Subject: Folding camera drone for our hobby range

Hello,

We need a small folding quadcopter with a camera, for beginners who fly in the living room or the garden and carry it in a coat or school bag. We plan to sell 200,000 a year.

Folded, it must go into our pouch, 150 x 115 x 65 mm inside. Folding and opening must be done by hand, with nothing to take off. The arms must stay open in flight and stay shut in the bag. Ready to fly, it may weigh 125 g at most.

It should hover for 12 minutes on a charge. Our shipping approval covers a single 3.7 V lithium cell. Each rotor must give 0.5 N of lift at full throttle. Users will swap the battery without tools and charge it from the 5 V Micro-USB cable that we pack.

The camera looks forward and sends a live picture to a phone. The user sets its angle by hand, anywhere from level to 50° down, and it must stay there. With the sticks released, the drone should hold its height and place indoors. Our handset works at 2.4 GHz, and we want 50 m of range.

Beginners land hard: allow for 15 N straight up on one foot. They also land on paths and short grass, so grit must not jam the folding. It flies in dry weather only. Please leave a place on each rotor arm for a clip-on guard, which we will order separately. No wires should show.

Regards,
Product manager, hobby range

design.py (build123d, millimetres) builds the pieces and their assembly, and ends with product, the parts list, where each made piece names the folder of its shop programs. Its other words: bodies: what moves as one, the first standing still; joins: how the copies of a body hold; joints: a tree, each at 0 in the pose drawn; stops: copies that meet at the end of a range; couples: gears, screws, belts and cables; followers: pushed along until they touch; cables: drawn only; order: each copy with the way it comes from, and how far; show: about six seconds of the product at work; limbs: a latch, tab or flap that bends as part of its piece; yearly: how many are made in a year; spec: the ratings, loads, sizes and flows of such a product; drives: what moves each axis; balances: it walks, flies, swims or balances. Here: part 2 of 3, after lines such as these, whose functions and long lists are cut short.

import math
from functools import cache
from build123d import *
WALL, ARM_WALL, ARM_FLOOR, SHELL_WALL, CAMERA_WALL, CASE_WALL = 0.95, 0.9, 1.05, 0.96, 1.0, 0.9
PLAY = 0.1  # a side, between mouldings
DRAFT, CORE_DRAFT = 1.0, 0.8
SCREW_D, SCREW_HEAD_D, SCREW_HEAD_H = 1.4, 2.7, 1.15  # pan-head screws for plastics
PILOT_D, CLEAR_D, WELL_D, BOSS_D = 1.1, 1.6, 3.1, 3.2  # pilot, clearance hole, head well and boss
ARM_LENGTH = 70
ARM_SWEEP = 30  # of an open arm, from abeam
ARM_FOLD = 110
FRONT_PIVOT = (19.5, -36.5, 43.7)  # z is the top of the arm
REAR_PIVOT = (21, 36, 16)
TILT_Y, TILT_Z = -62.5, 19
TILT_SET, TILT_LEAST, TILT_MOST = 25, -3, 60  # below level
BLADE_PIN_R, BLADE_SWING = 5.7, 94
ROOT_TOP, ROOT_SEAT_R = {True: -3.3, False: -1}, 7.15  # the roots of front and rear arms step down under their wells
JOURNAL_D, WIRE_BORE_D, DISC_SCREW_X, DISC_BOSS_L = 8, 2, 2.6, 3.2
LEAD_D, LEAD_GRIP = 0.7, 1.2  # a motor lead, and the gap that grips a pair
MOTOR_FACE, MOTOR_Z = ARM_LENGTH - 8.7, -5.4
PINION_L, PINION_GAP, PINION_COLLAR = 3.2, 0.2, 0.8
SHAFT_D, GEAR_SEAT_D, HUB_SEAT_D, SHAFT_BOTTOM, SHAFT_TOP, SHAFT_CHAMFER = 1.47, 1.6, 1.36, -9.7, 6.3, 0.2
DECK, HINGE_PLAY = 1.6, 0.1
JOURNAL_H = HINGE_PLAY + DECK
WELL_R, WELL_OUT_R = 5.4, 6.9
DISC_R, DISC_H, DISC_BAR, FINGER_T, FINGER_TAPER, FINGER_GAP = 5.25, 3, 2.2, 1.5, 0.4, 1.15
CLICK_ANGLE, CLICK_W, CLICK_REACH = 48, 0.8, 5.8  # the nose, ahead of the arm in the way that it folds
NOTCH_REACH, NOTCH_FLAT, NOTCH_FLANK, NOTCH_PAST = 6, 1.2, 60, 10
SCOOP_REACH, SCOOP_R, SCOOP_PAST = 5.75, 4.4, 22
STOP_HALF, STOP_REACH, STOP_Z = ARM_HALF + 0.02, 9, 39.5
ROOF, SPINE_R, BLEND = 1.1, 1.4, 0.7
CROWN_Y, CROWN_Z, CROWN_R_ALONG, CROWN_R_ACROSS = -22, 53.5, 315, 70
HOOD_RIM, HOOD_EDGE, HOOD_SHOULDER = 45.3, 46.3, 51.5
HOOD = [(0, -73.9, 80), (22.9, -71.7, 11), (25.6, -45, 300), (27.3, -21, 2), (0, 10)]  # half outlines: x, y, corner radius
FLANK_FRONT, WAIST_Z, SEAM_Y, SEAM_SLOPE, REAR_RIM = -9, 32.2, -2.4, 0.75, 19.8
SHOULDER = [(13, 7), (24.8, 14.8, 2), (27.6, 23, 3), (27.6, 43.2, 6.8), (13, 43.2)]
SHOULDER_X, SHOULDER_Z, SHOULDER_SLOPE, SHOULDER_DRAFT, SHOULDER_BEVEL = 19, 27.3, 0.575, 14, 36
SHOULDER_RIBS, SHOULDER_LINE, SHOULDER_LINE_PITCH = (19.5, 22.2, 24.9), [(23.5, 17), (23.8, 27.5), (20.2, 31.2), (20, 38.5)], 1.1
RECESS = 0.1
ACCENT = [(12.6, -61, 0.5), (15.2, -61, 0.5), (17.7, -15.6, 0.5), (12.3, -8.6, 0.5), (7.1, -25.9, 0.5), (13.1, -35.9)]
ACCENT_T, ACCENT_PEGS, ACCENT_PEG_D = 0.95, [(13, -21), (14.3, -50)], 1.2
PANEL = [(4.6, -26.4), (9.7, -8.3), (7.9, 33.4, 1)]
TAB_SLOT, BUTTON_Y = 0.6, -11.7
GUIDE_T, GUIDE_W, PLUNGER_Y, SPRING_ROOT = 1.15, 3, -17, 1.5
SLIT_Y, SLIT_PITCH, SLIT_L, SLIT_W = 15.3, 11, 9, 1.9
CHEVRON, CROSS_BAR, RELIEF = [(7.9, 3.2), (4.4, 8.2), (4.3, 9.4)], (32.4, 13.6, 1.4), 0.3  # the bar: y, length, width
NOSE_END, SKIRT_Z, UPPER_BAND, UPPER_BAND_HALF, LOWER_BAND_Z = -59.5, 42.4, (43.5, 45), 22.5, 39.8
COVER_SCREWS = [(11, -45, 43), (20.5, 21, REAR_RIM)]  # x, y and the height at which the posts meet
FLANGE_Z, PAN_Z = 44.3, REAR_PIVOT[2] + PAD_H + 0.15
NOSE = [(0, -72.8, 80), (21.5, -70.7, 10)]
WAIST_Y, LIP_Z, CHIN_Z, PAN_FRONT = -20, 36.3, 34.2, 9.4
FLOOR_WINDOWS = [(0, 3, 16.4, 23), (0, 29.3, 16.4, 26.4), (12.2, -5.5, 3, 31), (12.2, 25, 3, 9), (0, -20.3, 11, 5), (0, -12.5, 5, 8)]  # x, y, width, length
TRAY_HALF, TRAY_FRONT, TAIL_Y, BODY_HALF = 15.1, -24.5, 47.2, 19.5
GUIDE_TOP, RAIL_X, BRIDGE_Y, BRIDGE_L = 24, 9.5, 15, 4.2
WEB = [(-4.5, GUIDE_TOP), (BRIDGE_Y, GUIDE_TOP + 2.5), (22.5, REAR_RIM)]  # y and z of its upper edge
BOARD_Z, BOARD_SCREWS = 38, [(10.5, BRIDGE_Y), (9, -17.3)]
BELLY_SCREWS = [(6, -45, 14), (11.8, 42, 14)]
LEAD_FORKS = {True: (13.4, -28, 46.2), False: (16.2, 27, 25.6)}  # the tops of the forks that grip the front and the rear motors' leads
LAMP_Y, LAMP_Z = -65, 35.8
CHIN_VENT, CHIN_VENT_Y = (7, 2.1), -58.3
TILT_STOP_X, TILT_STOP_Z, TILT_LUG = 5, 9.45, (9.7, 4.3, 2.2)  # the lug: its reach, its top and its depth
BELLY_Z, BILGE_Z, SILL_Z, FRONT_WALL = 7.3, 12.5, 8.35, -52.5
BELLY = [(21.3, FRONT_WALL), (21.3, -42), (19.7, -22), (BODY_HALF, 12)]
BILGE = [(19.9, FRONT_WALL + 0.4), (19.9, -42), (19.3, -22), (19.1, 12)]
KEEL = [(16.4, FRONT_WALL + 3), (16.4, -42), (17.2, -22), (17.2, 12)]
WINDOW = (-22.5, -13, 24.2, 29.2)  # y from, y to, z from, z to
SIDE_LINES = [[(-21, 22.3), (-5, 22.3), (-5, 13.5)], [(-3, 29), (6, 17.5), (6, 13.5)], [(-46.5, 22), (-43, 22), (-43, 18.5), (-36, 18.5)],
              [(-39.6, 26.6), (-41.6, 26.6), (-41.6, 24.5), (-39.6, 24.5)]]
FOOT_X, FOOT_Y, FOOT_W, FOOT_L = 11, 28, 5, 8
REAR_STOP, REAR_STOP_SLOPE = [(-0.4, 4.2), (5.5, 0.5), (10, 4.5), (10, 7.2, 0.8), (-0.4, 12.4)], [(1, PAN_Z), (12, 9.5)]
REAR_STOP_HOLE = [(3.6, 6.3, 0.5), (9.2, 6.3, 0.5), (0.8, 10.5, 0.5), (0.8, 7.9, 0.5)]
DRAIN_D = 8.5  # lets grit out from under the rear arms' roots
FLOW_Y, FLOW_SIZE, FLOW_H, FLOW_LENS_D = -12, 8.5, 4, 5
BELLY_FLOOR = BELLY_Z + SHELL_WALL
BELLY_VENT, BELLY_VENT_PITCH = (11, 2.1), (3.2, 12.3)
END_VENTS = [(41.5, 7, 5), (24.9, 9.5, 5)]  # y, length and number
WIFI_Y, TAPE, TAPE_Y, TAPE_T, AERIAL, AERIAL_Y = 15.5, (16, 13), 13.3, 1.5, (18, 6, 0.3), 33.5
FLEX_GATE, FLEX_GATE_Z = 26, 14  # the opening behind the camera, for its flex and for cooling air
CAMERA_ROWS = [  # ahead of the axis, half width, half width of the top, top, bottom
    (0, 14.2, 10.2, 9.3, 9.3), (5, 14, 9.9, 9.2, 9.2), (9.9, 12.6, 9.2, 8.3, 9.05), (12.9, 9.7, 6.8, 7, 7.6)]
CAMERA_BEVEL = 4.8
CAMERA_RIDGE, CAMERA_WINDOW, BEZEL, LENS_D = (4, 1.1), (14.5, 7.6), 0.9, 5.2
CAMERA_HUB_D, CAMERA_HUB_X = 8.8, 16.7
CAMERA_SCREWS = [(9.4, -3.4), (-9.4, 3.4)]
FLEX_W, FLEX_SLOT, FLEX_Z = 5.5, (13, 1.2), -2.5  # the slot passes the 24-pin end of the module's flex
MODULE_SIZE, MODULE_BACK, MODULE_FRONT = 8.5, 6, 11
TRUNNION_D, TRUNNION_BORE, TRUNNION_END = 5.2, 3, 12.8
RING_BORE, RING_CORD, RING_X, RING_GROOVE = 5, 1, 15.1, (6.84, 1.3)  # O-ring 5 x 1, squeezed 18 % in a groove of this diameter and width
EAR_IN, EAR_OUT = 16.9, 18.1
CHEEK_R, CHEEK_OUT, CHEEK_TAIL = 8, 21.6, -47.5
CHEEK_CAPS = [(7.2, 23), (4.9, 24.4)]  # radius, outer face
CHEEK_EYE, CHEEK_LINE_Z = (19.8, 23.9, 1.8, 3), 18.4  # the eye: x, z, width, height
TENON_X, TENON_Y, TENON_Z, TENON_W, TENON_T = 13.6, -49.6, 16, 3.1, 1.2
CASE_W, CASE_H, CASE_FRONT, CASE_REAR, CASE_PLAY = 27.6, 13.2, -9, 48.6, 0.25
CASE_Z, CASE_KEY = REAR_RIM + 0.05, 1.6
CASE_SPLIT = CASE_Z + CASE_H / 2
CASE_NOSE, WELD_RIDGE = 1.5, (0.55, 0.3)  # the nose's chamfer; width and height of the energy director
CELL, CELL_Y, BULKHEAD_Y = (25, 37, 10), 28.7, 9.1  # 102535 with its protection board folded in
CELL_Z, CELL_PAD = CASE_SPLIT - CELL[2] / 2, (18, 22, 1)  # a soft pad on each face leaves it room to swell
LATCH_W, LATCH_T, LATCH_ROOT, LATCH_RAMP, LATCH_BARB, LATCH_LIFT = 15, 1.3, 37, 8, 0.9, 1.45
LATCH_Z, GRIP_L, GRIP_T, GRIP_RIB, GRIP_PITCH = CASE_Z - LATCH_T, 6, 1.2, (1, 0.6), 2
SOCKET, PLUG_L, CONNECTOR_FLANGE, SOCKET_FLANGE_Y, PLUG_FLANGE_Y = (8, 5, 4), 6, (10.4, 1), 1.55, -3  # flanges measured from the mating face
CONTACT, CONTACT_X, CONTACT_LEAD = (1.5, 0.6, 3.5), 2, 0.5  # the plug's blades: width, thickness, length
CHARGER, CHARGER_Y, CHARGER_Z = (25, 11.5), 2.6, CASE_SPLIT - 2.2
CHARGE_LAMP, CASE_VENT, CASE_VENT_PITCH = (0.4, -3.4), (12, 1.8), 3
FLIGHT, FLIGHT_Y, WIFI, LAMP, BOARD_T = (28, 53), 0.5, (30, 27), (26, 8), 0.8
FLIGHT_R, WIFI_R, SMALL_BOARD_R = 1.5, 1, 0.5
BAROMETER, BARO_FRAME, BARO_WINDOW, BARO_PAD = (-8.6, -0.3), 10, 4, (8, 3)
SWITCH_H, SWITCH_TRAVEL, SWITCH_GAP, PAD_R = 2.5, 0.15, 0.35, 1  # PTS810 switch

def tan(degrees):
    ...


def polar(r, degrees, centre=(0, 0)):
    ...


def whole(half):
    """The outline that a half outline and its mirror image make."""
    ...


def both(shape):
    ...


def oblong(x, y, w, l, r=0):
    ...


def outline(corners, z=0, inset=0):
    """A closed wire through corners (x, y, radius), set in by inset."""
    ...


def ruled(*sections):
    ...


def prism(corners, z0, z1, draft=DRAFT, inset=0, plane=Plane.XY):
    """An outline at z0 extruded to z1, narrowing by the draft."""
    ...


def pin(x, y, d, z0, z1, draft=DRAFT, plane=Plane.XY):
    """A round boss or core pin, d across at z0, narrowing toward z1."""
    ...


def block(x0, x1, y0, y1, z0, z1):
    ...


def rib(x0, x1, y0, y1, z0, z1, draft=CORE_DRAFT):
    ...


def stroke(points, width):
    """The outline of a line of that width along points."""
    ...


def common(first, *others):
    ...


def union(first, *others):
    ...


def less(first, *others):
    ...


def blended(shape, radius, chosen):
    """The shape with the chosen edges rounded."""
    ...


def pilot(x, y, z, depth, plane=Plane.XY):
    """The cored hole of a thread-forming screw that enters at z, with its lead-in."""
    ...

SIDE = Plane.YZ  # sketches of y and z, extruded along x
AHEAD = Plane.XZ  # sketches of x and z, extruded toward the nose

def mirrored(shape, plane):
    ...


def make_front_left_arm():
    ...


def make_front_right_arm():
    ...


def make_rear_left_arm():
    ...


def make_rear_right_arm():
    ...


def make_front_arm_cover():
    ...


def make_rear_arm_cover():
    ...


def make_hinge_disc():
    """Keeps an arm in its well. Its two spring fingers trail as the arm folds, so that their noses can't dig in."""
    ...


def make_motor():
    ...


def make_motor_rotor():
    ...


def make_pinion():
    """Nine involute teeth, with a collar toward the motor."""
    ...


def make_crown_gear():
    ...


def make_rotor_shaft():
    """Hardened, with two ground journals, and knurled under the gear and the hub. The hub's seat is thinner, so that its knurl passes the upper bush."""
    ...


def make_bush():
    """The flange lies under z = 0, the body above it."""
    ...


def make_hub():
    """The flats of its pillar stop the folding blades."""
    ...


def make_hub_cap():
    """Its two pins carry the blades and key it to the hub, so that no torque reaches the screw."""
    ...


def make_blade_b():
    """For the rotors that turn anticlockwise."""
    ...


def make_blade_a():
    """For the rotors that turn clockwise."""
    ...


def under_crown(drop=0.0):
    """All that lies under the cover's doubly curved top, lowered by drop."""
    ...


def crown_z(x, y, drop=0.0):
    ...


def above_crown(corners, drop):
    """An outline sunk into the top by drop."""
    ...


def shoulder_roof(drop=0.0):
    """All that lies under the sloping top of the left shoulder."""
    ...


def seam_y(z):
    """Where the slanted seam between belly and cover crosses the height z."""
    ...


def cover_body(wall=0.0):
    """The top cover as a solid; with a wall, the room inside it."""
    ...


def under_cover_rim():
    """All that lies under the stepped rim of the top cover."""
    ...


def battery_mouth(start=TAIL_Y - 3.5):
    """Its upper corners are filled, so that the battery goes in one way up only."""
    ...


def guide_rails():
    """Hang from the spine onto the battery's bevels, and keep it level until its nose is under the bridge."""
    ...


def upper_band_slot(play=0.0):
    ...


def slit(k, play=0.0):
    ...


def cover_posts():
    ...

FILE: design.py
def make_top_cover():
    with BuildPart() as part:
        add(cover_body())
        # Ribs and two stepped lines on each shoulder
        for y in SHOULDER_RIBS:
            add(both(common(rib(SHOULDER_X - 0.8, SHOULDER_X + 3.8, y - 0.7, y + 0.7, SHOULDER_Z - 3, SHOULDER_Z + 2, 3), shoulder_roof(-0.7))))
        for shift in (0, SHOULDER_LINE_PITCH):
            add(both(less(prism(stroke([(x + shift, y + shift / 2) for x, y in SHOULDER_LINE], 0.45), 22, 28, 0), shoulder_roof(0.15))), mode=Mode.SUBTRACT)
        add([cover_body(SHELL_WALL), under_cover_rim()], mode=Mode.SUBTRACT)
        add(guide_rails())
        add([battery_mouth(), upper_band_slot()], mode=Mode.SUBTRACT)
        add([prism(slit(k), 45, 56, 0) for k in (-1, 0, 1)], mode=Mode.SUBTRACT)
        # Seats of the accents, and the sunk panel with its raised chevrons and cross bar
        add([*both(above_crown(ACCENT, RECESS)), above_crown(whole(PANEL), RECESS)], mode=Mode.SUBTRACT)
        relief = less(under_crown(RECESS - RELIEF), under_crown(0.6))
        for step in (0, SLIT_PITCH):
            add(both(common(prism(stroke([(x, y + step) for x, y in CHEVRON], 0.7), 45, 56, 0), relief)))
        add(common(prism(oblong(0, *CROSS_BAR, 0.6), 45, 56, 0), less(under_crown(-RELIEF), under_crown(0.6))))
        add([p for x, y in ACCENT_PEGS for p in both(pin(x, y, ACCENT_PEG_D + 3 * PLAY, 47.5, 56, 0))], mode=Mode.SUBTRACT)
        # The front of the panel is the button: a tab with its sign
        tab = [*((x - 0.5, y + 0.4) for x, y in PANEL[:2]), (PANEL[1][0] - 0.9, SPRING_ROOT)]
        add(prism(stroke(whole(tab)[3:] + tab, TAB_SLOT), 48, 56, 0), mode=Mode.SUBTRACT)
        with BuildSketch(Plane((0, BUTTON_Y, CROWN_Z - 1))):
            Circle(3)
            Circle(2.5, mode=Mode.SUBTRACT)
            with Locations((0, -2.6)):
                Rectangle(2.4, 2, mode=Mode.SUBTRACT)
            with Locations((0, -1)):
                Rectangle(0.5, 3.6)
        add(less(extrude(amount=2, mode=Mode.PRIVATE), under_crown(RECESS + 0.1)), mode=Mode.SUBTRACT)
        # Screw posts, and the rib that keeps the lamp board down
        add(cover_posts())
        add([p for (x, y, z), depth in zip(COVER_SCREWS, (6, 4)) for p in both(pilot(x, y, z, depth))], mode=Mode.SUBTRACT)
        add(common(rib(-0.6, 0.6, LAMP_Y - 2, LAMP_Y + 2, 52, LAMP_Z + LAMP[1] + 2 * PLAY), under_crown(0.6)))
    return part.part


@cache
def make_left_accent():
    with BuildPart() as part:
        add(prism(ACCENT, 45, 56, 0, PLAY))
        add(under_crown(RECESS - ACCENT_T), mode=Mode.INTERSECT)
        add(under_crown(RECESS), mode=Mode.SUBTRACT)
        for x, y in ACCENT_PEGS:
            add(pin(x, y, ACCENT_PEG_D, crown_z(x, y), crown_z(x, y) - 2, 0))
    return part.part


def make_right_accent():
    return mirrored(make_left_accent(), Plane.YZ)


def make_light_guide():
    """Three bars on a strip under the roof. The strip runs on as a spring, whose plunger passes the button's push to the switch."""
    with BuildPart() as part:
        with BuildSketch(Plane.XY.offset(44)):
            add(Face(outline(whole([(GUIDE_W / 2, PLUNGER_Y - GUIDE_W / 2, 0.5), (GUIDE_W / 2, SLIT_Y + SLIT_PITCH)]))))
            add([Face(outline(slit(k, -0.9))) for k in (-1, 0, 1)])
        extrude(amount=12)
        add(under_crown(ROOF), mode=Mode.INTERSECT)
        add(under_crown(ROOF + GUIDE_T), mode=Mode.SUBTRACT)
        add(pin(0, PLUNGER_Y, 2.2, crown_z(0, PLUNGER_Y, ROOF + 0.5), BOARD_Z + BOARD_T + SWITCH_H + SWITCH_GAP))
        for k in (-1, 0, 1):
            add(less(common(prism(slit(k, PLAY), 44, 56, 0), under_crown(-0.05)), under_crown(ROOF + 0.5)))
    return part.part


def nose_layer(z0, z1, inset):
    """A slice of the hood's outline round the nose."""
    return common(prism(whole(HOOD), 30, 50, 0, inset), prism(oblong(0, (z0 + z1) / 2, 80, z1 - z0), 0.2 - NOSE_END, 80, 0.6, plane=AHEAD))


def make_nose_band():
    """Two lit bands on one back wall, trapped between the cover and the chassis."""
    with BuildPart() as part:
        add(nose_layer(LOWER_BAND_Z, HOOD_RIM, WALL + PLAY))
        add(nose_layer(LOWER_BAND_Z, SKIRT_Z - PLAY, -0.1))
        add(common(nose_layer(*UPPER_BAND, -0.4), upper_band_slot(PLAY)))
        add(prism(whole(HOOD), 30, 50, 0, WALL + PLAY + 1.05), mode=Mode.SUBTRACT)
    return part.part


# ---------------------------------------------------------------- Chassis
def stop_faces(pivot, front, half, reach_open, reach_folded):
    """The wall behind an arm's root, as corners: its open stop, the round of the pocket, its folded stop."""
    way = 1 if front else -1
    opened, folded = -way * ARM_SWEEP, way * (ARM_FOLD - ARM_SWEEP)
    corner = polar(half / math.sin(math.radians(ARM_FOLD / 2)), (opened + folded) / 2 + 180, pivot)
    return [polar(reach_open, opened, polar(half, opened - way * 90, pivot)), (*corner, half), polar(reach_folded, folded, polar(half, folded + way * 90, pivot))]


def waist_outline():
    """The left half of the chassis under the hood, at the height of the belly's rim."""
    opened, pocket, folded = stop_faces(FRONT_PIVOT, True, STOP_HALF, 5.8, WAIST_Y - FRONT_PIVOT[1] - 0.7)
    return [*NOSE, opened, pocket, folded, (folded[0] - 0.3, FLANK_FRONT + 3)]


def pan_outline():
    return [(BODY_HALF, PAN_FRONT), (BODY_HALF + 0.1, 11.3), *SHOULDER[1:4], (18, SHOULDER[3][1]), (15.2, TAIL_Y)]


def well_z(front):
    """The underside of the deck that an arm's journal passes."""
    return (FRONT_PIVOT if front else REAR_PIVOT)[2] + ROOT_TOP[front] + HINGE_PLAY


def well_room(front):
    """The left well's bore, with a V-notch and a scoop for each finger of the disc."""
    (x, y, _), way, top = (FRONT_PIVOT, 1, HOOD_RIM) if front else (REAR_PIVOT, -1, REAR_RIM)
    z, run = well_z(front) + DECK, 1 / tan(NOTCH_FLANK)
    vee = [(NOTCH_REACH, NOTCH_FLAT / 2), (NOTCH_REACH - 1, NOTCH_FLAT / 2 + run), (NOTCH_REACH - 1, -NOTCH_FLAT / 2 - run), (NOTCH_REACH, -NOTCH_FLAT / 2)]
    cuts = [pin(x, y, JOURNAL_D + 2 * PLAY, z - DECK, z, 0)]
    for nose in (CLICK_ANGLE - ARM_SWEEP, CLICK_ANGLE - ARM_SWEEP + 180):
        cuts += [Pos(x, y) * Rot(0, 0, way * (nose - NOTCH_PAST)) * prism(vee, z, top, -0.5),
                 pin(*polar(SCOOP_REACH - SCOOP_R, way * (nose + ARM_FOLD + SCOOP_PAST), (x, y)), 2 * SCOOP_R, z, top, -0.5)]
    return union(pin(x, y, 2 * WELL_R, z, top, -0.5), *cuts)


def under_chin(lift=0.0):
    return prism([(-80, LIP_Z + 3), (-69, CHIN_Z), (FRONT_WALL - 1.5, CHIN_Z), (FRONT_WALL + 0.3, WAIST_Z - 0.5), (FRONT_WALL + 0.3, 20),
                  (-80, 20)], -30, 30, 0, -lift, SIDE)


@cache
def chassis_body(wall=0.0):
    """The chassis as a solid; with a wall, the room inside it."""
    waist = less(prism(whole(waist_outline()), WAIST_Z + wall, HOOD_RIM + 1, -DRAFT, wall), under_chin(wall))
    if wall:
        waist = less(waist, *both(pin(*FRONT_PIVOT[:2], 2 * (WELL_OUT_R + 0.1 - WALL + wall), HOOD_RIM + 2, WAIST_Z, -CORE_DRAFT)))
    tray = prism(oblong(0, (TRAY_FRONT + 12) / 2, 2 * TRAY_HALF + 0.3, 12 - TRAY_FRONT), WAIST_Z + wall, PAN_Z + wall, CORE_DRAFT, wall)
    pan = prism(whole(pan_outline()), REAR_RIM + wall, PAN_Z + wall, DRAFT, wall)
    return union(waist, tray, pan)


def above_chassis_rim():
    """All that lies over the stepped rim of the chassis; the nose is low, for the lit band."""
    rim = [(-100, LOWER_BAND_Z), (NOSE_END + 0.15, LOWER_BAND_Z), (NOSE_END + 0.3, HOOD_RIM), (FLANK_FRONT - 0.6, HOOD_RIM), (FLANK_FRONT - 0.2, WAIST_Z - 0.2),
           (SEAM_Y - 2, GUIDE_TOP), (2, GUIDE_TOP), (6, REAR_RIM), (80, REAR_RIM), (80, 80), (-100, 80)]
    return prism(rim, -60, 60, 0, plane=SIDE)


def bridge_window():
    """The steel that forms the underside of the bridge rises through the floor here."""
    half = CASE_W / 2 + CASE_PLAY
    return prism(whole([(half + 0.2, PAN_Z - 1), (half, CASE_Z + CASE_H + CASE_PLAY)]), -BRIDGE_Y - BRIDGE_L / 2 - 0.3, -BRIDGE_Y + BRIDGE_L / 2 + 0.3, 0, plane=AHEAD)


def chassis_wells():
    """For the heads of the cover's screws."""
    return [p for (x, y, z), floor in zip(COVER_SCREWS, (WAIST_Z, PAN_Z)) for p in both(pin(x, y, WELL_D + 0.2, floor, z - WALL, CORE_DRAFT))]


def lead_window():
    """Opens the floor and the tray's front wall for the leads."""
    return prism(whole([(6.5, TRAY_FRONT - 15, 3), (11.5, TRAY_FRONT - 2, 3), (11.5, TRAY_FRONT + 2.2, 0.5)]), PAN_Z + 3, WAIST_Z + 2, -CORE_DRAFT)


def air_ways():
    """Open the tray's walls behind the belly's windows."""
    y0, y1, z0, _ = WINDOW
    return both(rib(TRAY_HALF - 2, TRAY_HALF + 0.45, y0, y1 + 1, z0 - 2, WAIST_Z + 2, -CORE_DRAFT))


def stop_buttress():
    """Carries the open stop of the left front arm out under the hood."""
    tip, _, _ = stop_faces(FRONT_PIVOT, True, STOP_HALF - 0.1, STOP_REACH, 0)
    heel, _, _ = stop_faces(FRONT_PIVOT, True, STOP_HALF - 0.1, STOP_REACH / 3, 0)
    return prism([heel, tip, (tip[0] - 0.3, tip[1] - 1.2), (heel[0] + 1.8, tip[1] - 5)], STOP_Z, FLANGE_Z + 0.5, -DRAFT)


def latch_way():
    """Lowers the tail's sill for the battery's tongue; the barb catches on what is left."""
    return rib(-LATCH_W / 2 - 0.4, LATCH_W / 2 + 0.4, TAIL_Y - 3, TAIL_Y + 2, LATCH_Z - PLAY, REAR_RIM + 1, -CORE_DRAFT)


def plug_seat():
    """The left cheek, with a slot for the plug's flange, which takes both push and pull; a web stays it on the board's post."""
    seat, side = CASE_SPLIT - SOCKET[2] / 2, SOCKET[0] / 2
    cheek = rib(side - 0.6, side + 1.4, CASE_FRONT - PLUG_L - 0.3, CASE_FRONT - 0.2, PAN_Z + 0.5, seat + SOCKET[2], 0.5)
    stay = prism(stroke([(side + 0.6, CASE_FRONT - PLUG_L + 0.5), BOARD_SCREWS[1]], 1.1), PAN_Z + 0.5, seat - 0.5, 0.5)
    return less(union(cheek, stay), prism(oblong(0, CASE_FRONT - PLUG_L / 2, SOCKET[0] + PLAY, PLUG_L + 2), seat, 40, -0.5),
                prism(oblong(0, CASE_FRONT + PLUG_FLANGE_Y, 2 * SOCKET[0], CONNECTOR_FLANGE[1] + PLAY), seat, 40, -0.5))


def lead_fork(front):
    x, y, top = LEAD_FORKS[front]
    post = rib(x - 1.7, x + 1.9, y - 0.6, y + 0.6, (WAIST_Z if front else PAN_Z) + 0.5, top, 0.5)
    return less(post, block(x - LEAD_GRIP / 2, x + LEAD_GRIP / 2, y - 1, y + 1, top - 2, top))


def make_chassis():
    half, roof = CASE_W / 2 + CASE_PLAY, CASE_Z + CASE_H + CASE_PLAY
    with BuildPart() as part:
        add(chassis_body())
        add(common(prism(whole(HOOD), FLANGE_Z, HOOD_RIM + 0.5, 0, 0.2), block(-40, 40, NOSE_END + 0.4, FLANK_FRONT, 0, 60)))
        lip = ruled(outline(whole(HOOD), LIP_Z, 1.6), outline(whole(HOOD), LIP_Z + 1.5, 0.35), outline(whole(HOOD), LOWER_BAND_Z + 0.5, 0.2))
        add(less(lip, block(-40, 40, NOSE_END, 20, 0, 60), under_chin()))
        add(both(stop_buttress()))
        add([chassis_body(WALL), above_chassis_rim()], mode=Mode.SUBTRACT)
        # Hinge wells; the rear ones hang under the pan
        add(both(common(pin(*FRONT_PIVOT[:2], 2 * WELL_OUT_R, well_z(True), HOOD_RIM, -CORE_DRAFT), prism(whole(HOOD), well_z(True), HOOD_RIM, -DRAFT, 0.3))))
        rear_well = union(*(pin(*REAR_PIVOT[:2], 2 * WELL_OUT_R, PAN_Z, z, 0.5) for z in (REAR_RIM, well_z(False))))
        add(both(common(rear_well, prism(whole(pan_outline()), REAR_RIM, well_z(False), DRAFT))))
        for front in (True, False):
            add(both(well_room(front)), mode=Mode.SUBTRACT)
            add(both(lead_fork(front)))
        # Battery tunnel: rails, the bridge and posts that carry the flight board, and the seat of the plug
        add(both(rib(RAIL_X - 0.53, RAIL_X + 0.53, CASE_FRONT, TAIL_Y - 0.5, PAN_Z + 0.5, REAR_RIM)))
        add(rib(-half - 1.35, half + 1.35, BRIDGE_Y - BRIDGE_L / 2, BRIDGE_Y + BRIDGE_L / 2, PAN_Z + 0.5, roof + 1.15))
        web = prism([(WEB[0][0], PAN_Z), *WEB, (WEB[-1][0], PAN_Z)], 0, 20, 0, plane=SIDE)  # ties the tray to the bridge and the rear pan
        add(both(common(web, rib(half + 0.05, half + 1.35, -20, 40, PAN_Z + 0.5, 30, 0.5))))
        add(bridge_window(), mode=Mode.SUBTRACT)
        add(latch_way(), mode=Mode.SUBTRACT)
        snug = CASE_W / 2 + PLAY / 2  # tapered ribs centre the battery's nose on the plug
        add(both(prism([(snug, CASE_FRONT + 1), (half + 0.6, CASE_FRONT + 1), (half + 0.6, CASE_FRONT + 9), (snug, CASE_FRONT + 3.5)], PAN_Z + 0.5, GUIDE_TOP - 0.3, 0.5)))
        add(both(plug_seat()))
        for (x, y), foot_z in zip(BOARD_SCREWS, (roof + WALL, PAN_Z + 0.5)):
            add(both(pin(x, y, 2 * SCREW_D, BOARD_Z, foot_z, -0.5)))
            add(both(pilot(x, y, BOARD_Z, roof - BOARD_Z)), mode=Mode.SUBTRACT)
        # Slots for the lamp board, and the ribs that stop the camera at level
        add(both(rib(LAMP[0] / 2 - 1.2, LAMP[0] / 2 + 1.4, LAMP_Y - 1.8, LAMP_Y + 1.8, CHIN_Z + 0.5, LAMP_Z + 4.5)))
        add(prism(oblong(0, LAMP_Y, LAMP[0] + 4 * PLAY, BOARD_T + 2 * PLAY), LAMP_Z, 44, -CORE_DRAFT), mode=Mode.SUBTRACT)
        add(both(rib(TILT_STOP_X - 0.6, TILT_STOP_X + 0.6, TILT_Y - 5.5, TILT_Y + 0.5, CHIN_Z + 0.5, TILT_Z + TILT_STOP_Z)))
        # Towers for the cover's screws, bosses for the belly's, and a way for the leads
        for (x, y, z), floor in zip(COVER_SCREWS, (WAIST_Z, PAN_Z)):
            add(both(pin(x, y, WELL_D + 2 * WALL + 0.2, floor + 0.5, z, CORE_DRAFT)))
        # Ribs tie each hinge well to the nearest screw
        (x, y, z), (tail_x, tail_y, _) = COVER_SCREWS[0], BELLY_SCREWS[1]
        add(both(prism(stroke([(x, y), polar(WELL_OUT_R - 0.4, 225, FRONT_PIVOT)], 1.3), WAIST_Z + 0.5, z - 0.5, 0.5)))
        add(both(prism(stroke([(tail_x, TAIL_Y - 0.5), (tail_x, tail_y), polar(WELL_OUT_R - 0.4, 150, REAR_PIVOT)], 1.4), PAN_Z + 0.5, REAR_RIM - 0.3, 0.5)))
        add([*chassis_wells(), *(p for x, y, z in COVER_SCREWS for p in both(pin(x, y, CLEAR_D, z - 2, z, 0)))], mode=Mode.SUBTRACT)
        for (x, y, z), floor in zip(BELLY_SCREWS, (WAIST_Z, PAN_Z)):
            add([p for end in (z, max(REAR_RIM - 0.2, floor + WALL)) for p in both(pin(x, y, BOSS_D, floor + 0.5, end, DRAFT / 2))])
            add(both(pilot(x, y, z, 4)), mode=Mode.SUBTRACT)
        add([lead_window(), *air_ways()], mode=Mode.SUBTRACT)
        with BuildSketch(Plane((0, CHIN_VENT_Y, CHIN_Z))):
            with GridLocations(BELLY_VENT_PITCH[0], 0, 11, 1):
                SlotOverall(*CHIN_VENT, rotation=90)
        extrude(amount=WALL, mode=Mode.SUBTRACT)
        # Lips in the belly's front corners take a knock on the camera
        x, y = EAR_OUT - SHELL_WALL - 2 * PLAY, FRONT_WALL + SHELL_WALL + 2 * PLAY
        add(both(prism([(x - 5, y), (x, y), (x, y + 5), (x - 1.1, y + 5), (x - 1.1, y + 1.1), (x - 5, y + 1.1)], WAIST_Z + 0.3, WAIST_Z - 1.7)))
        with BuildSketch(Plane.XY.offset(PAN_Z)):
            add([Face(outline(oblong(*window, 1.2))) for window in FLOOR_WINDOWS])
            mirror(about=Plane.YZ)
        extrude(amount=2, both=True, mode=Mode.SUBTRACT)
    return part.part


# ---------------------------------------------------------------- Belly shell
def rear_pocket(wall=0.0):
    """The room in which the left rear arm swings."""
    corners = stop_faces(REAR_PIVOT, False, STOP_HALF - 0.08, 14, 27)
    return prism([*corners, (45, corners[2][1]), (45, corners[0][1])], SILL_Z - wall, PAN_Z + 2, CORE_DRAFT if wall else -CORE_DRAFT, -wall * 1.25)


def well_relief():
    """Room in the pocket's wall for the left rear well, which hangs under the pan."""
    (x, y, _), reach = REAR_PIVOT, WELL_OUT_R + PLAY
    corners = [(x - reach - 0.4, y - 6), (x + reach, y - 6), (x + reach, y + reach + 1), (x - 2.5, y + reach + 1), (x - reach - 0.4, y + 4.6)]
    return prism(corners, well_z(False) - PLAY, PAN_Z + 1, -CORE_DRAFT)


def rear_stop():
    """The left buttress, the room over its sloping top, and its hole."""
    at, (start, end) = Pos(*REAR_PIVOT[:2]) * Rot(0, 0, ARM_SWEEP), REAR_STOP_SLOPE
    over = common(prism([start, end, (end[0], PAN_Z + 1), (start[0], PAN_Z + 1)], 0, -20, 0, plane=AHEAD), prism(REAR_STOP, PAN_Z + 1, BELLY_Z, 3, -1))
    return at * prism(REAR_STOP, PAN_Z, BELLY_Z, 2), at * over, at * prism(REAR_STOP_HOLE, BELLY_Z, PAN_Z + 1, -CORE_DRAFT)


def flex_gate():
    return rib(-FLEX_GATE / 2, FLEX_GATE / 2, FRONT_WALL - 0.3, FRONT_WALL + 2, FLEX_GATE_Z, WAIST_Z + 1, -CORE_DRAFT)


def cheek_outline():
    front, low, high = TILT_Y - CHEEK_R, TILT_Z - CHEEK_R, TILT_Z + CHEEK_R
    return [(front, low, CHEEK_R - 0.1), (CHEEK_TAIL, low, 1.2), (CHEEK_TAIL, high, 1.2), (front, high, CHEEK_R - 0.1)]


@cache
def belly_body(wall=0.0):
    """The belly as a solid; with a wall, the room inside it."""
    tub = ruled(outline(whole(KEEL), BELLY_Z + wall, wall * 0.7), outline(whole(BILGE), BILGE_Z + wall * 0.25, wall), outline(whole(BELLY), WAIST_Z + wall, wall))
    tail = prism(whole([(BODY_HALF - 2.3, 7), (BODY_HALF + 0.1, 11.5), (BODY_HALF + 0.2, 15.5), *pan_outline()[3:]]), PAN_Z + wall, BELLY_Z + wall, 2, wall)
    rebate = prism([(EAR_OUT, -80), (30, -80), (30, CHEEK_TAIL + 0.4), (EAR_OUT, CHEEK_TAIL + 0.1)], WAIST_Z + 2, 0, -CORE_DRAFT if wall else 0, -wall)
    return less(union(tub, tail), *both(rear_pocket(wall)), *both(rebate))


def above_belly_rim():
    return prism([(-100, WAIST_Z), (SEAM_Y, WAIST_Z), (seam_y(REAR_RIM), REAR_RIM), (PAN_FRONT - 0.3, REAR_RIM), (PAN_FRONT - 0.2, PAN_Z), (80, PAN_Z), (80, 60),
                  (-100, 60)], -60, 60, 0, plane=SIDE)


def foot(wall=0.0):
    return prism(oblong(FOOT_X, FOOT_Y, FOOT_W, FOOT_L, 2), BELLY_Z + wall, wall, 4, wall)


def side_openings():
    """The window, the trunnion's hole, and the slot for a cheek's tenon."""
    y0, y1, z0, z1 = WINDOW
    return [prism(oblong((y0 + y1) / 2, (z0 + z1) / 2, y1 - y0, z1 - z0, 0.6), 18, 25, 0, plane=SIDE), pin(TILT_Y, TILT_Z, TRUNNION_D + 0.2, EAR_IN - 0.3, 20, 0, SIDE),
            block(EAR_IN - 0.2, 20, TENON_Y - TENON_W / 2 - 0.15, TENON_Y + TENON_W / 2 + 0.15, TENON_Z - 0.15, TENON_Z + 6)]


def belly_wells():
    return [p for x, y, z in BELLY_SCREWS for p in both(pin(x, y, WELL_D, z - WALL, BELLY_Z, -CORE_DRAFT))]


def make_belly():
    stop, *stop_rooms = rear_stop()
    with BuildPart() as part:
        add([belly_body(), *both(foot())])
        add(both(less(stop, rear_pocket())))
        add([p for room in stop_rooms for p in both(room)], mode=Mode.SUBTRACT)
        for line in SIDE_LINES:
            add(both(less(prism(stroke(line, 0.5), EAR_OUT + 0.3, 25, 0, plane=SIDE), belly_body(0.15))), mode=Mode.SUBTRACT)
        # Ears that carry the cheeks
        low, high = TILT_Z - CHEEK_R - 1, TILT_Z + CHEEK_R + 1
        ridge = prism([(EAR_IN, TILT_Z), (EAR_IN + 0.12, low), (EAR_OUT, low), (EAR_OUT, high), (EAR_IN + 0.12, high)], -FRONT_WALL - 1, 80, 0, plane=AHEAD)
        add(both(common(prism(cheek_outline(), 10, 20, 0, plane=SIDE), ridge)))
        add([belly_body(SHELL_WALL), above_belly_rim(), *both(foot(SHELL_WALL)), *both(well_relief()), flex_gate()], mode=Mode.SUBTRACT)
        add([p for opening in side_openings() for p in both(opening)], mode=Mode.SUBTRACT)
        # Bosses and screw towers
        add(both(common(pin(TENON_X, TENON_Y, BOSS_D + 0.6, BELLY_Z, TENON_Z), belly_body(0.5))))
        add(both(pilot(TENON_X, TENON_Y, TENON_Z, -5)), mode=Mode.SUBTRACT)
        for x, y, z in BELLY_SCREWS:
            add(both(pin(x, y, WELL_D + 2 * WALL, z, BELLY_Z + 0.5, -CORE_DRAFT)))
            add(both(pin(x, y, CLEAR_D, BELLY_Z, z, 0)), mode=Mode.SUBTRACT)
        add(belly_wells(), mode=Mode.SUBTRACT)
        add([p for x, y, _ in COVER_SCREWS for p in both(pin(x, y, WELL_D + 0.3, BELLY_Z, SILL_Z + 1, 0))], mode=Mode.SUBTRACT)  # for the driver
        add(both(pin(*REAR_PIVOT[:2], DRAIN_D, BELLY_Z, SILL_Z, 0)), mode=Mode.SUBTRACT)
        # Pocket and window of the flow sensor, and vents
        add(prism(oblong(0, FLOW_Y, FLOW_SIZE + 2.4, FLOW_SIZE + 2.4), BELLY_Z + 0.5, BELLY_Z + 2.5, 0))
        add(prism(oblong(0, FLOW_Y, FLOW_SIZE + 0.2, FLOW_SIZE + 0.2), BELLY_FLOOR, BELLY_Z + 4, 0), mode=Mode.SUBTRACT)
        add(pin(0, FLOW_Y, FLOW_LENS_D + 0.3, BELLY_Z, BELLY_Z + 2, 0), mode=Mode.SUBTRACT)
        with BuildSketch(Plane((0, FLOW_Y + 0.6, BELLY_Z))):
            with Locations([(i * BELLY_VENT_PITCH[0], j * BELLY_VENT_PITCH[1]) for i in range(-4, 5) for j in range(-2, 3) if abs(i) > 2 or j not in (0, 2)]):
                SlotOverall(*BELLY_VENT, rotation=90)
        extrude(amount=SHELL_WALL, mode=Mode.SUBTRACT)
        with BuildSketch(Plane.XY.offset(BELLY_Z)):
            for y, length, count in END_VENTS:
                with Locations((0, y)), GridLocations(BELLY_VENT_PITCH[0], 0, count, 1):
                    SlotOverall(length, BELLY_VENT[1], rotation=90)
        extrude(amount=SHELL_WALL, mode=Mode.SUBTRACT)
    return part.part


# ---------------------------------------------------------------- Camera
@cache
def cheek_body(wall=0.0):
    faces = [CHEEK_OUT, *(x for _, x in CHEEK_CAPS)]
    caps = [pin(TILT_Y, TILT_Z, 2 * (r - wall), start - wall, x - wall, 4, SIDE) for (r, x), start in zip(CHEEK_CAPS, faces)]
    plate = prism(cheek_outline(), EAR_OUT - wall, CHEEK_OUT - wall, DRAFT, wall, SIDE)
    return union(plate if wall else blended(plate, 0.35, lambda edge: edge.min.X > CHEEK_OUT - 0.1), *caps)


def cheek_eye():
    return prism(oblong(*CHEEK_EYE, CHEEK_EYE[2] / 2 - 0.05), CHEEK_R / 2 - TILT_Y, 100, 0, plane=AHEAD)


@cache
def make_left_cheek():
    """Imitates a gimbal motor. Its trunnion carries the camera; its tenon is screwed to the belly."""
    inside = CHEEK_CAPS[1][1] - CAMERA_WALL
    with BuildPart() as part:
        add(cheek_body())
        chamfer(part.edges().group_by(Axis.X)[-1], 0.3)
        add(cheek_body(CAMERA_WALL), mode=Mode.SUBTRACT)
        add(pin(TILT_Y, TILT_Z, TRUNNION_D - 0.03, TRUNNION_END + 0.8, inside, -0.5, SIDE))
        add(pin(TILT_Y, TILT_Z, TRUNNION_D - 0.03, TRUNNION_END + 0.8, TRUNNION_END, 20, SIDE))
        add(pin(TILT_Y, TILT_Z, TRUNNION_BORE, TRUNNION_END, inside, 0.5, SIDE), mode=Mode.SUBTRACT)
        add(prism(oblong(TENON_Y, TENON_Z + TENON_T / 2, TENON_W + 0.1, TENON_T + 0.1), CHEEK_OUT - 0.5, TENON_X - 1.8, 0.5, plane=SIDE))
        add(pin(TENON_X, TENON_Y, CLEAR_D, TENON_Z - 1, TENON_Z + 2, 0), mode=Mode.SUBTRACT)
        add([cheek_eye(), block(CHEEK_OUT - 0.12, CHEEK_OUT, TILT_Y + CHEEK_R - 0.5, CHEEK_TAIL, CHEEK_LINE_Z - 0.25, CHEEK_LINE_Z + 0.25)], mode=Mode.SUBTRACT)
    return part.part


def make_right_cheek():
    return mirrored(make_left_cheek(), Plane.YZ)


def camera_section(row, inset=0.0, back=0.0):
    ahead, w, top_w, top, bottom = row
    return AHEAD * outline(whole([(w - 1.3, -bottom), (w, 1.3 - bottom), (w, top - CAMERA_BEVEL), (top_w, top)]), ahead - back, inset)


def camera_front_body(wall=0.0):
    """The faceted front half as a solid; with a wall, the room inside it."""
    steps = ((1, 1), (1, 0.15), (1, 0.4), (-0.1, 1.5))
    return ruled(*(camera_section(row, inset * wall, back * wall) for row, (inset, back) in zip(CAMERA_ROWS, steps)))


def camera_back_body(wall=0.0):
    _, w, _, radius, _ = CAMERA_ROWS[0]
    barrel = Solid.revolve(Face(AHEAD * outline(whole([(w + 1, 0), (w + 1, radius - wall)]))), -180, Axis.X)
    return common(barrel, ruled(camera_section(CAMERA_ROWS[0], 1.1 * wall - 0.05), camera_section(CAMERA_ROWS[0], 1.1 * wall + 0.15, radius + 1)))

def camera_hubs(side):
    """Half of each bearing boss, and its bore with a lead-in and the groove that keeps the friction ring."""
    boss = union(pin(0, 0, CAMERA_HUB_D, CAMERA_ROWS[0][1] - 0.6, CAMERA_HUB_X - 0.3, 0, SIDE), pin(0, 0, CAMERA_HUB_D, CAMERA_HUB_X - 0.3, CAMERA_HUB_X, 45, SIDE))
    groove, width = RING_GROOVE
    bore = union(pin(0, 0, TRUNNION_D + 2 * PLAY, TRUNNION_END - 1, 20, 0, SIDE), pin(0, 0, groove, RING_X - width / 2, RING_X + width / 2, 0, SIDE),
                 pin(0, 0, TRUNNION_D + 0.8, CAMERA_HUB_X, CAMERA_HUB_X - 0.4, 45, SIDE))
    return both(common(boss, block(0, 20, *sorted((0, side * 9)), -9, 9))), both(bore)


def lens_recess():
    return prism(oblong(0, 0, *CAMERA_WINDOW, 2), CAMERA_ROWS[-1][0] + BEZEL, MODULE_FRONT + 1.15, 15, plane=AHEAD)


def make_camera_front():
    face, (half, high) = CAMERA_ROWS[-1][0], CAMERA_RIDGE
    hubs, bores = camera_hubs(-1)
    with BuildPart() as part:
        add(camera_front_body())
        add(ruled(*(AHEAD * outline(oblong(0, h + lift - 1, 2 * half - 0.12 * ahead, 2), ahead) for (ahead, _, _, h, _),
                    lift in zip(CAMERA_ROWS, (high, high, high * 0.65)))))
        add(prism(oblong(0, 0, *CAMERA_WINDOW, 2), face, face + BEZEL, 5, -BEZEL - 0.1, AHEAD))
        add(camera_front_body(CAMERA_WALL), mode=Mode.SUBTRACT)
        add(lens_recess(), mode=Mode.SUBTRACT)
        add(hubs)
        # Pocket of the camera module and screw bosses
        add(prism(oblong(0, 0, MODULE_SIZE + 2.4, MODULE_SIZE + 2.4), MODULE_FRONT + 0.4, MODULE_FRONT - 2.8, 0, plane=AHEAD))
        add(prism(oblong(0, 0, MODULE_SIZE + 0.2, MODULE_SIZE + 0.2), MODULE_FRONT, 0, 0, plane=AHEAD), mode=Mode.SUBTRACT)
        add([common(pin(x, z, BOSS_D, 0, face, -CORE_DRAFT, AHEAD), camera_front_body(0.4)) for x, z in CAMERA_SCREWS])
        add([pin(0, 0, LENS_D, 0, face, 0, AHEAD), *bores, *(pilot(x, z, 0, 5, AHEAD) for x, z in CAMERA_SCREWS)], mode=Mode.SUBTRACT)
    return part.part


def camera_wells():
    return [pin(x, z, WELL_D, -CAMERA_WALL, -CAMERA_ROWS[0][3], -CORE_DRAFT, AHEAD) for x, z in CAMERA_SCREWS]


def flex_slot():
    return prism(oblong(0, FLEX_Z, *FLEX_SLOT, 0.4), -6, -CAMERA_ROWS[0][3] - 1, 0, plane=AHEAD)


def make_camera_back():
    """Its two lugs meet the ribs under the nose when the camera looks farthest down."""
    radius = CAMERA_ROWS[0][3]
    hubs, bores = camera_hubs(1)
    with BuildPart() as part:
        add(camera_back_body())
        add(both(prism(oblong(TILT_STOP_X, TILT_LUG[1] - TILT_LUG[2] / 2, 1.2, TILT_LUG[2]), 2 - radius, -TILT_LUG[0], 0, plane=AHEAD)))
        add(camera_back_body(CAMERA_WALL), mode=Mode.SUBTRACT)
        add(hubs)
        for x, z in CAMERA_SCREWS:
            add(common(pin(x, z, WELL_D + 1.9, 0, -radius, -CORE_DRAFT, AHEAD), camera_back_body(0.4)))
            add(pin(x, z, CLEAR_D, 0, -2, 0, AHEAD), mode=Mode.SUBTRACT)
        add([*camera_wells(), *bores, flex_slot()], mode=Mode.SUBTRACT)
    return part.part


def make_camera_module():
    with BuildPart() as part:
        add(prism(oblong(0, 0, MODULE_SIZE, MODULE_SIZE), MODULE_BACK, MODULE_FRONT, 0, plane=AHEAD))
        add(pin(0, 0, LENS_D - 0.2, MODULE_FRONT, MODULE_FRONT + 1.5, 0, AHEAD))
        add(pin(0, 0, 3, MODULE_FRONT + 1.5, MODULE_FRONT + 1.1, 50, AHEAD), mode=Mode.SUBTRACT)
    return part.part


def make_friction_ring():
    with BuildPart() as part:
        Torus((RING_BORE + RING_CORD) / 2, RING_CORD / 2)
    return part.part


def make_flow_sensor():
    with BuildPart() as part:
        Box(FLOW_SIZE, FLOW_SIZE, FLOW_H, align=(Align.CENTER, Align.CENTER, Align.MIN))
        Cylinder(FLOW_LENS_D / 2, SHELL_WALL - 0.2, align=(Align.CENTER, Align.CENTER, Align.MAX))
    return part.part


# ---------------------------------------------------------------- Battery module
def case_plan():
    return oblong(0, (CASE_FRONT + CASE_REAR) / 2, CASE_W, CASE_REAR - CASE_FRONT, 1.5)


def case_half(side, wall=0.0):
    half = prism(case_plan(), CASE_SPLIT, CASE_SPLIT + side * (CASE_H / 2 - wall), DRAFT, wall)
    x, z, reach = CASE_W / 2 - CASE_KEY - 0.1, CASE_Z + CASE_H, CASE_NOSE + 3
    keyed = prism(whole([(x + 5, 0), (x + 5, z - 5), (x - 2, z + 2)]), 20, -60, 0, wall, AHEAD)  # bevels the lid
    nose = prism([(CASE_FRONT - 3, CASE_Z + reach), (CASE_FRONT + reach, CASE_Z - 3), (80, CASE_Z - 3), (80, z + 3), (CASE_FRONT + reach, z + 3), (CASE_FRONT - 3, z - reach)],
                 -20, 20, 0, wall, SIDE)
    return common(half, keyed, nose)


def case_windows():
    """For the power socket in front and the Micro-USB B socket at the side."""
    return [block(-SOCKET[0] / 2 - PLAY, SOCKET[0] / 2 + PLAY, CASE_FRONT - 1, CASE_FRONT + 1.2, CASE_SPLIT - SOCKET[2] / 2, CASE_SPLIT + SOCKET[2] / 2 + PLAY),
            block(CASE_W / 2 - 1.2, CASE_W, CHARGER_Y - 4.1, CHARGER_Y + 4.1, CASE_SPLIT - 1.6, CASE_SPLIT + 1.7)]


def case_tongues():
    """Ribs of the lid that locate it in the base; the rear pair also keeps the charger board down."""
    inner, ribs = CASE_W / 2 - CASE_WALL, []
    for y, reach in ((CASE_FRONT + CASE_WALL + 0.7, 1), (BULKHEAD_Y - 1.35, 0.6)):
        ribs += both(common(rib(inner - 2, inner + 0.5, y - reach, y + 0.7, CASE_Z + CASE_H, CASE_SPLIT), case_half(1, CASE_WALL / 2)))
        ribs += both(block(inner - 1.85, inner - PLAY, y - 0.5, y + 0.55, CHARGER_Z + BOARD_T + 2 * PLAY, CASE_SPLIT))
    return ribs


def bulkhead(side, edge):
    """Stops the cell over its whole width; the leads pass between the base's part and the lid's."""
    return common(rib(-CASE_W, CASE_W, BULKHEAD_Y - 0.55, BULKHEAD_Y + 0.55, CASE_SPLIT + side * (CASE_H / 2 - 0.5), edge, 0.5), case_half(side, CASE_WALL / 2))


def latch_room():
    """Opens the base over the tongue."""
    return rib(-LATCH_W / 2 - 0.4, LATCH_W / 2 + 0.4, LATCH_ROOT, CASE_REAR + GRIP_L + 2, CASE_Z, CASE_SPLIT, -CORE_DRAFT)


def grip_ribs(half, face, side):
    """Three ribs across a face of the pinch grip; the last is twice as high, as a hook."""
    width, high = GRIP_RIB
    middles = [CASE_REAR + GRIP_L - width / 2 - k * GRIP_PITCH for k in range(3)]
    return [rib(-half, half, y - width / 2, y + width / 2, face, face + side * high * (1 if k else 2), 3) for k, y in enumerate(middles)]


def case_vents(z, count):
    """Slots under and over the charger, whose lamp shows through them."""
    with BuildSketch(Plane((0, CHARGER_Y - 1, z))) as slots:
        with GridLocations(CASE_VENT_PITCH, 0, count, 1):
            SlotOverall(*CASE_VENT, rotation=90)
    return extrude(slots.sketch, CASE_WALL, mode=Mode.PRIVATE)


def make_battery_base():
    """Its sprung tongue lies under the floor's level, clear of the cell, and hooks behind the chassis' sill.
    Pinching the tongue toward the lid's ledge frees it, and the same pinch draws the battery out."""
    floor, catch, end = CASE_Z + CASE_WALL, TAIL_Y - WALL - 3 * PLAY, CASE_REAR + GRIP_L
    with BuildPart() as part:
        add(case_half(-1))
        add([case_half(-1, CASE_WALL), *case_windows(), latch_room()], mode=Mode.SUBTRACT)
        add(prism([(LATCH_ROOT - LATCH_RAMP, CASE_Z), (LATCH_ROOT - LATCH_RAMP / 4, LATCH_Z), (end, LATCH_Z), (end, CASE_Z)], -LATCH_W / 2, LATCH_W / 2, 0, plane=SIDE))
        add(prism([(catch, LATCH_Z), (catch, LATCH_Z - LATCH_BARB), (catch - 0.5, LATCH_Z - LATCH_BARB), (catch - 2.5, LATCH_Z)], -4, 4, 0, plane=SIDE))
        add(grip_ribs(LATCH_W / 2 - 0.5, LATCH_Z, -1))
        add(bulkhead(-1, CASE_SPLIT - 1.3))
        add(both(rib(RAIL_X - 0.55, RAIL_X + 0.55, CHARGER_Y - CHARGER[1] / 2, BULKHEAD_Y, floor, CHARGER_Z)))
        add(case_vents(CASE_Z, 5), mode=Mode.SUBTRACT)
        # The socket's flange lies between the front wall and two posts
        side, back, seat = SOCKET[0] / 2 + PLAY, CASE_FRONT + SOCKET_FLANGE_Y + CONNECTOR_FLANGE[1] / 2 + PLAY / 2, CASE_SPLIT - SOCKET[2] / 2
        add(both(common(rib(side, side + 1.2, CASE_FRONT, back + 2, floor - 0.2, seat, 0.5), case_half(-1, CASE_WALL / 2))))
        add(both(block(side + 0.05, side + 1.15, back, back + 1.95, seat, CASE_SPLIT + 0.9)))
    return part.part


def weld_ridge():
    """The energy director on the lid's rim; it melts into the base's rim."""
    width, high = WELD_RIDGE
    outer, inner = (ruled(outline(case_plan(), CASE_SPLIT, (CASE_WALL - side * width) / 2), outline(case_plan(), CASE_SPLIT - high, (CASE_WALL - side * 0.1) / 2)) for side in (1, -1))
    return less(outer, inner, latch_room(), *case_windows())


def make_battery_lid():
    """Its skirt closes the case over the tongue and ends the tongue's travel; its ledge is the other half of the pinch grip."""
    half = LATCH_W / 2
    with BuildPart() as part:
        add(case_half(1))
        add([case_half(1, CASE_WALL), *case_windows()], mode=Mode.SUBTRACT)
        add([*case_tongues(), bulkhead(1, CASE_SPLIT + 3.4)])
        add(weld_ridge())
        add(rib(-half - 0.3, half + 0.3, CASE_REAR - CASE_WALL, CASE_REAR + 0.1, CASE_SPLIT, CASE_Z + LATCH_LIFT, 0.5))
        add(rib(0.5 - half, half - 0.5, CASE_REAR - 0.5, CASE_REAR + GRIP_L, CASE_SPLIT, CASE_SPLIT + GRIP_T, 0))
        add(grip_ribs(half - 1, CASE_SPLIT + GRIP_T, 1))
        add(case_vents(CASE_Z + CASE_H - CASE_WALL, 7), mode=Mode.SUBTRACT)
    return part.part


def slab(w, l, h, r=0.0):
    with BuildPart() as part:
        with BuildSketch():
            RectangleRounded(w, l, r) if r else Rectangle(w, l)
        extrude(amount=h)
    return part.part


def make_cell():
    with BuildPart() as part:
        Box(*CELL, align=(Align.CENTER, Align.CENTER, Align.MIN))
        fillet(part.edges().filter_by(Axis.Y), 1.5)
    return part.part


def make_cell_pad():
    return slab(*CELL_PAD, PAD_R)


def contact_section(y, grow_w=0.0, grow_t=0.0):
    return AHEAD * outline(oblong(CONTACT_X, 0, CONTACT[0] + 2 * grow_w, CONTACT[1] + 2 * grow_t), -y)


def make_battery_socket():
    slot = PLAY / 2
    with BuildPart() as part:
        Box(*SOCKET, align=(Align.CENTER, Align.MIN, Align.CENTER))
        with Locations((0, SOCKET_FLANGE_Y)):
            Box(*CONNECTOR_FLANGE, SOCKET[2])
        add(both(ruled(contact_section(0, slot + CONTACT_LEAD, slot + CONTACT_LEAD), contact_section(2 * CONTACT_LEAD, slot, slot),
                       contact_section(CONTACT[2] + 0.5, slot, slot))), mode=Mode.SUBTRACT)
    return part.part


def make_battery_plug():
    with BuildPart() as part:
        Box(SOCKET[0], PLUG_L, SOCKET[2], align=(Align.CENTER, Align.MAX, Align.CENTER))
        with Locations((0, PLUG_FLANGE_Y)):
            Box(*CONNECTOR_FLANGE, SOCKET[2])
        add(both(ruled(contact_section(0), contact_section(CONTACT[2] - 2 * CONTACT_LEAD), contact_section(CONTACT[2], -0.4, -0.2))))
    return part.part


# ---------------------------------------------------------------- Boards, pads and screws
def make_flight_board():
    with BuildPart() as part:
        add(slab(*FLIGHT, BOARD_T, FLIGHT_R))
        with Locations([(side * x, y - FLIGHT_Y) for x, y in BOARD_SCREWS for side in (1, -1)]):
            Hole(CLEAR_D / 2)
    return part.part


def make_wifi_board():
    return slab(*WIFI, BOARD_T, WIFI_R)


def make_lamp_board():
    return slab(*LAMP, BOARD_T, SMALL_BOARD_R)


def make_charger_board():
    return slab(*CHARGER, BOARD_T, SMALL_BOARD_R)


def make_barometer_frame():
    """Double-sided foam tape round the sensor; its window keeps all adhesive off the port."""
    with BuildPart() as part:
        with BuildSketch():
            RectangleRounded(BARO_FRAME, BARO_FRAME, PAD_R)
            Circle(BARO_WINDOW / 2, mode=Mode.SUBTRACT)
        extrude(amount=TAPE_T)
    return part.part


def make_barometer_pad():
    """Dry open-cell foam over the frame's window: it passes the pressure, and keeps out wash and light."""
    return slab(BARO_PAD[0], BARO_PAD[0], BARO_PAD[1], PAD_R)


def make_wifi_aerial():
    return slab(*AERIAL, PAD_R)


def make_board_tape():
    return slab(*TAPE, TAPE_T, PAD_R)


def screw(length):
    """The head bears on z = 0, the shank points down."""
    with BuildPart() as part:
        Cylinder(SCREW_HEAD_D / 2, SCREW_HEAD_H, align=(Align.CENTER, Align.CENTER, Align.MIN))
        fillet(part.edges().group_by(Axis.Z)[-1], 0.5)
        add([pin(0, 0, SCREW_D, 0, 1.1 - length, 0), pin(0, 0, SCREW_D, 1.1 - length, -length, 26)])
        with BuildSketch(Plane.XY.offset(SCREW_HEAD_H)):
            Rectangle(1.5, 0.35)
            Rectangle(0.35, 1.5)
        extrude(amount=-0.6, mode=Mode.SUBTRACT)
    return part.part


def make_screw():
    return screw(4)


def make_hinge_screw():
    return screw(8)


# ---------------------------------------------------------------- Places
# Corner: front or rear, side (+1 is left), the hub's heading and the fold of its two blades as they stand
CORNERS = {"front left": (True, 1, 157, (80, 59)), "front right": (True, -1, -118, (2, 43)), "rear left": (False, 1, 144, (-28, 39)), "rear right": (False, -1, 162, (76, 65))}
FLIP = Rot(180, 0, 0)
CAMERA_AT = Pos(0, TILT_Y, TILT_Z) * Rot(TILT_SET, 0, 0)


def heading(corner):
    front, side = CORNERS[corner][:2]
    way = -ARM_SWEEP if front else ARM_SWEEP
    return way if side > 0 else 180 - way


def arm_at(corner):
    front, side = CORNERS[corner][:2]
    x, y, z = FRONT_PIVOT if front else REAR_PIVOT
    return Pos(side * x, y, z) * Rot(0, 0, heading(corner))


def root_at(corner, z):
    return arm_at(corner) * Pos(0, 0, ROOT_TOP[CORNERS[corner][0]] + z)


def pod_at(corner, z=0):
    return arm_at(corner) * Pos(ARM_LENGTH, 0, z)


def hub_at(corner):
    return pod_at(corner) * Rot(0, 0, CORNERS[corner][2] - heading(corner))


def blade_at(corner, k):
    return hub_at(corner) * Rot(0, 0, 180 * k) * Pos(BLADE_PIN_R, 0, 0) * Rot(0, 0, CORNERS[corner][3][k])


def motor_at(corner):
    return arm_at(corner) * Pos(MOTOR_FACE, 0, MOTOR_Z) * Rot(0, 90, 0)


def disc_at(corner):
    front, side = CORNERS[corner][:2]
    at = root_at(corner, JOURNAL_H)
    return at if front == (side > 0) else at * Pos(0, 0, DISC_H) * FLIP


def clockwise(corner):
    return CORNERS[corner][0] == (CORNERS[corner][1] > 0)


def pairs(places):
    return [(side * x, y, z) for x, y, z in places for side in (1, -1)]


if __name__ == "__main__":
    left_arms, right_arms = (make_front_left_arm(), make_rear_left_arm()), (make_front_right_arm(), make_rear_right_arm())
    front_cover, rear_cover, disc, bush = make_front_arm_cover(), make_rear_arm_cover(), make_hinge_disc(), make_bush()
    motor, motor_rotor, pinion, crown, shaft = make_motor(), make_motor_rotor(), make_pinion(), make_crown_gear(), make_rotor_shaft()
    hub, cap, blade_a, blade_b, ring = make_hub(), make_hub_cap(), make_blade_a(), make_blade_b(), make_friction_ring()
    usual, long, cell_pad = make_screw(), make_hinge_screw(), make_cell_pad()
    assembly = Compound(children=[
        Location() * make_chassis(),  # Chassis-1
        Location() * make_top_cover(),  # Top cover-1
        Location() * make_belly(),  # Belly-1
        Location() * make_left_accent(),  # Left accent-1
        Location() * make_right_accent(),  # Right accent-1
        Location() * make_light_guide(),  # Light guide-1
        Location() * make_nose_band(),  # Nose band-1
        Location() * make_left_cheek(),  # Left cheek-1
        Location() * make_right_cheek(),  # Right cheek-1
        CAMERA_AT * make_camera_front(),  # Camera front-1
        CAMERA_AT * make_camera_back(),  # Camera back-1
        CAMERA_AT * make_camera_module(),  # Camera module-1
        *[Pos(side * RING_X, TILT_Y, TILT_Z) * Rot(0, 90, 0) * ring for side in (1, -1)],  # Friction ring
        Pos(0, FLOW_Y, BELLY_FLOOR) * make_flow_sensor(),  # Flow sensor-1
        Pos(0, TAPE_Y, BELLY_FLOOR) * make_board_tape(),  # Board tape-1
        Pos(0, WIFI_Y, BELLY_FLOOR + TAPE_T) * make_wifi_board(),  # Wifi board-1
        Pos(0, AERIAL_Y, BELLY_FLOOR) * make_wifi_aerial(),  # Wifi aerial-1
        Pos(0, FLIGHT_Y, BOARD_Z) * make_flight_board(),  # Flight board-1
        Pos(*BAROMETER, BOARD_Z + BOARD_T) * make_barometer_frame(),  # Barometer frame-1
        Pos(*BAROMETER, BOARD_Z + BOARD_T + TAPE_T) * make_barometer_pad(),  # Barometer pad-1
        Pos(0, LAMP_Y + BOARD_T / 2, LAMP_Z + LAMP[1] / 2) * Rot(90, 0, 0) * make_lamp_board(),  # Lamp board-1
        Pos(0, CASE_FRONT, CASE_SPLIT) * make_battery_plug(),  # Battery plug-1
        Location() * make_battery_base(),  # Battery base-1
        Location() * make_battery_lid(),  # Battery lid-1
        Pos(0, CELL_Y, CELL_Z) * make_cell(),  # Cell-1
        *[Pos(0, CELL_Y, z) * cell_pad for z in (CELL_Z - CELL_PAD[2], CELL_Z + CELL[2])],  # Cell pad
        Pos(0, CASE_FRONT, CASE_SPLIT) * make_battery_socket(),  # Battery socket-1
        Pos(0, CHARGER_Y, CHARGER_Z) * make_charger_board(),  # Charger board-1
        arm_at("front left") * left_arms[0],  # Front left arm-1
        arm_at("front right") * right_arms[0],  # Front right arm-1
        arm_at("rear left") * left_arms[1],  # Rear left arm-1
        arm_at("rear right") * right_arms[1],  # Rear right arm-1
        *[arm_at(c) * front_cover for c in CORNERS if CORNERS[c][0]],  # Front arm cover
        *[arm_at(c) * rear_cover for c in CORNERS if not CORNERS[c][0]],  # Rear arm cover
        *[disc_at(c) * disc for c in CORNERS],  # Hinge disc
        *[motor_at(c) * motor for c in CORNERS],  # Motor
        *[motor_at(c) * motor_rotor for c in CORNERS],  # Motor rotor
        *[motor_at(c) * Pos(0, 0, PINION_GAP) * Rot(0, 0, 180) * pinion for c in CORNERS],  # Pinion
        *[pod_at(c) * crown for c in CORNERS],  # Crown gear
        *[pod_at(c, SHAFT_BOTTOM) * shaft for c in CORNERS],  # Rotor shaft
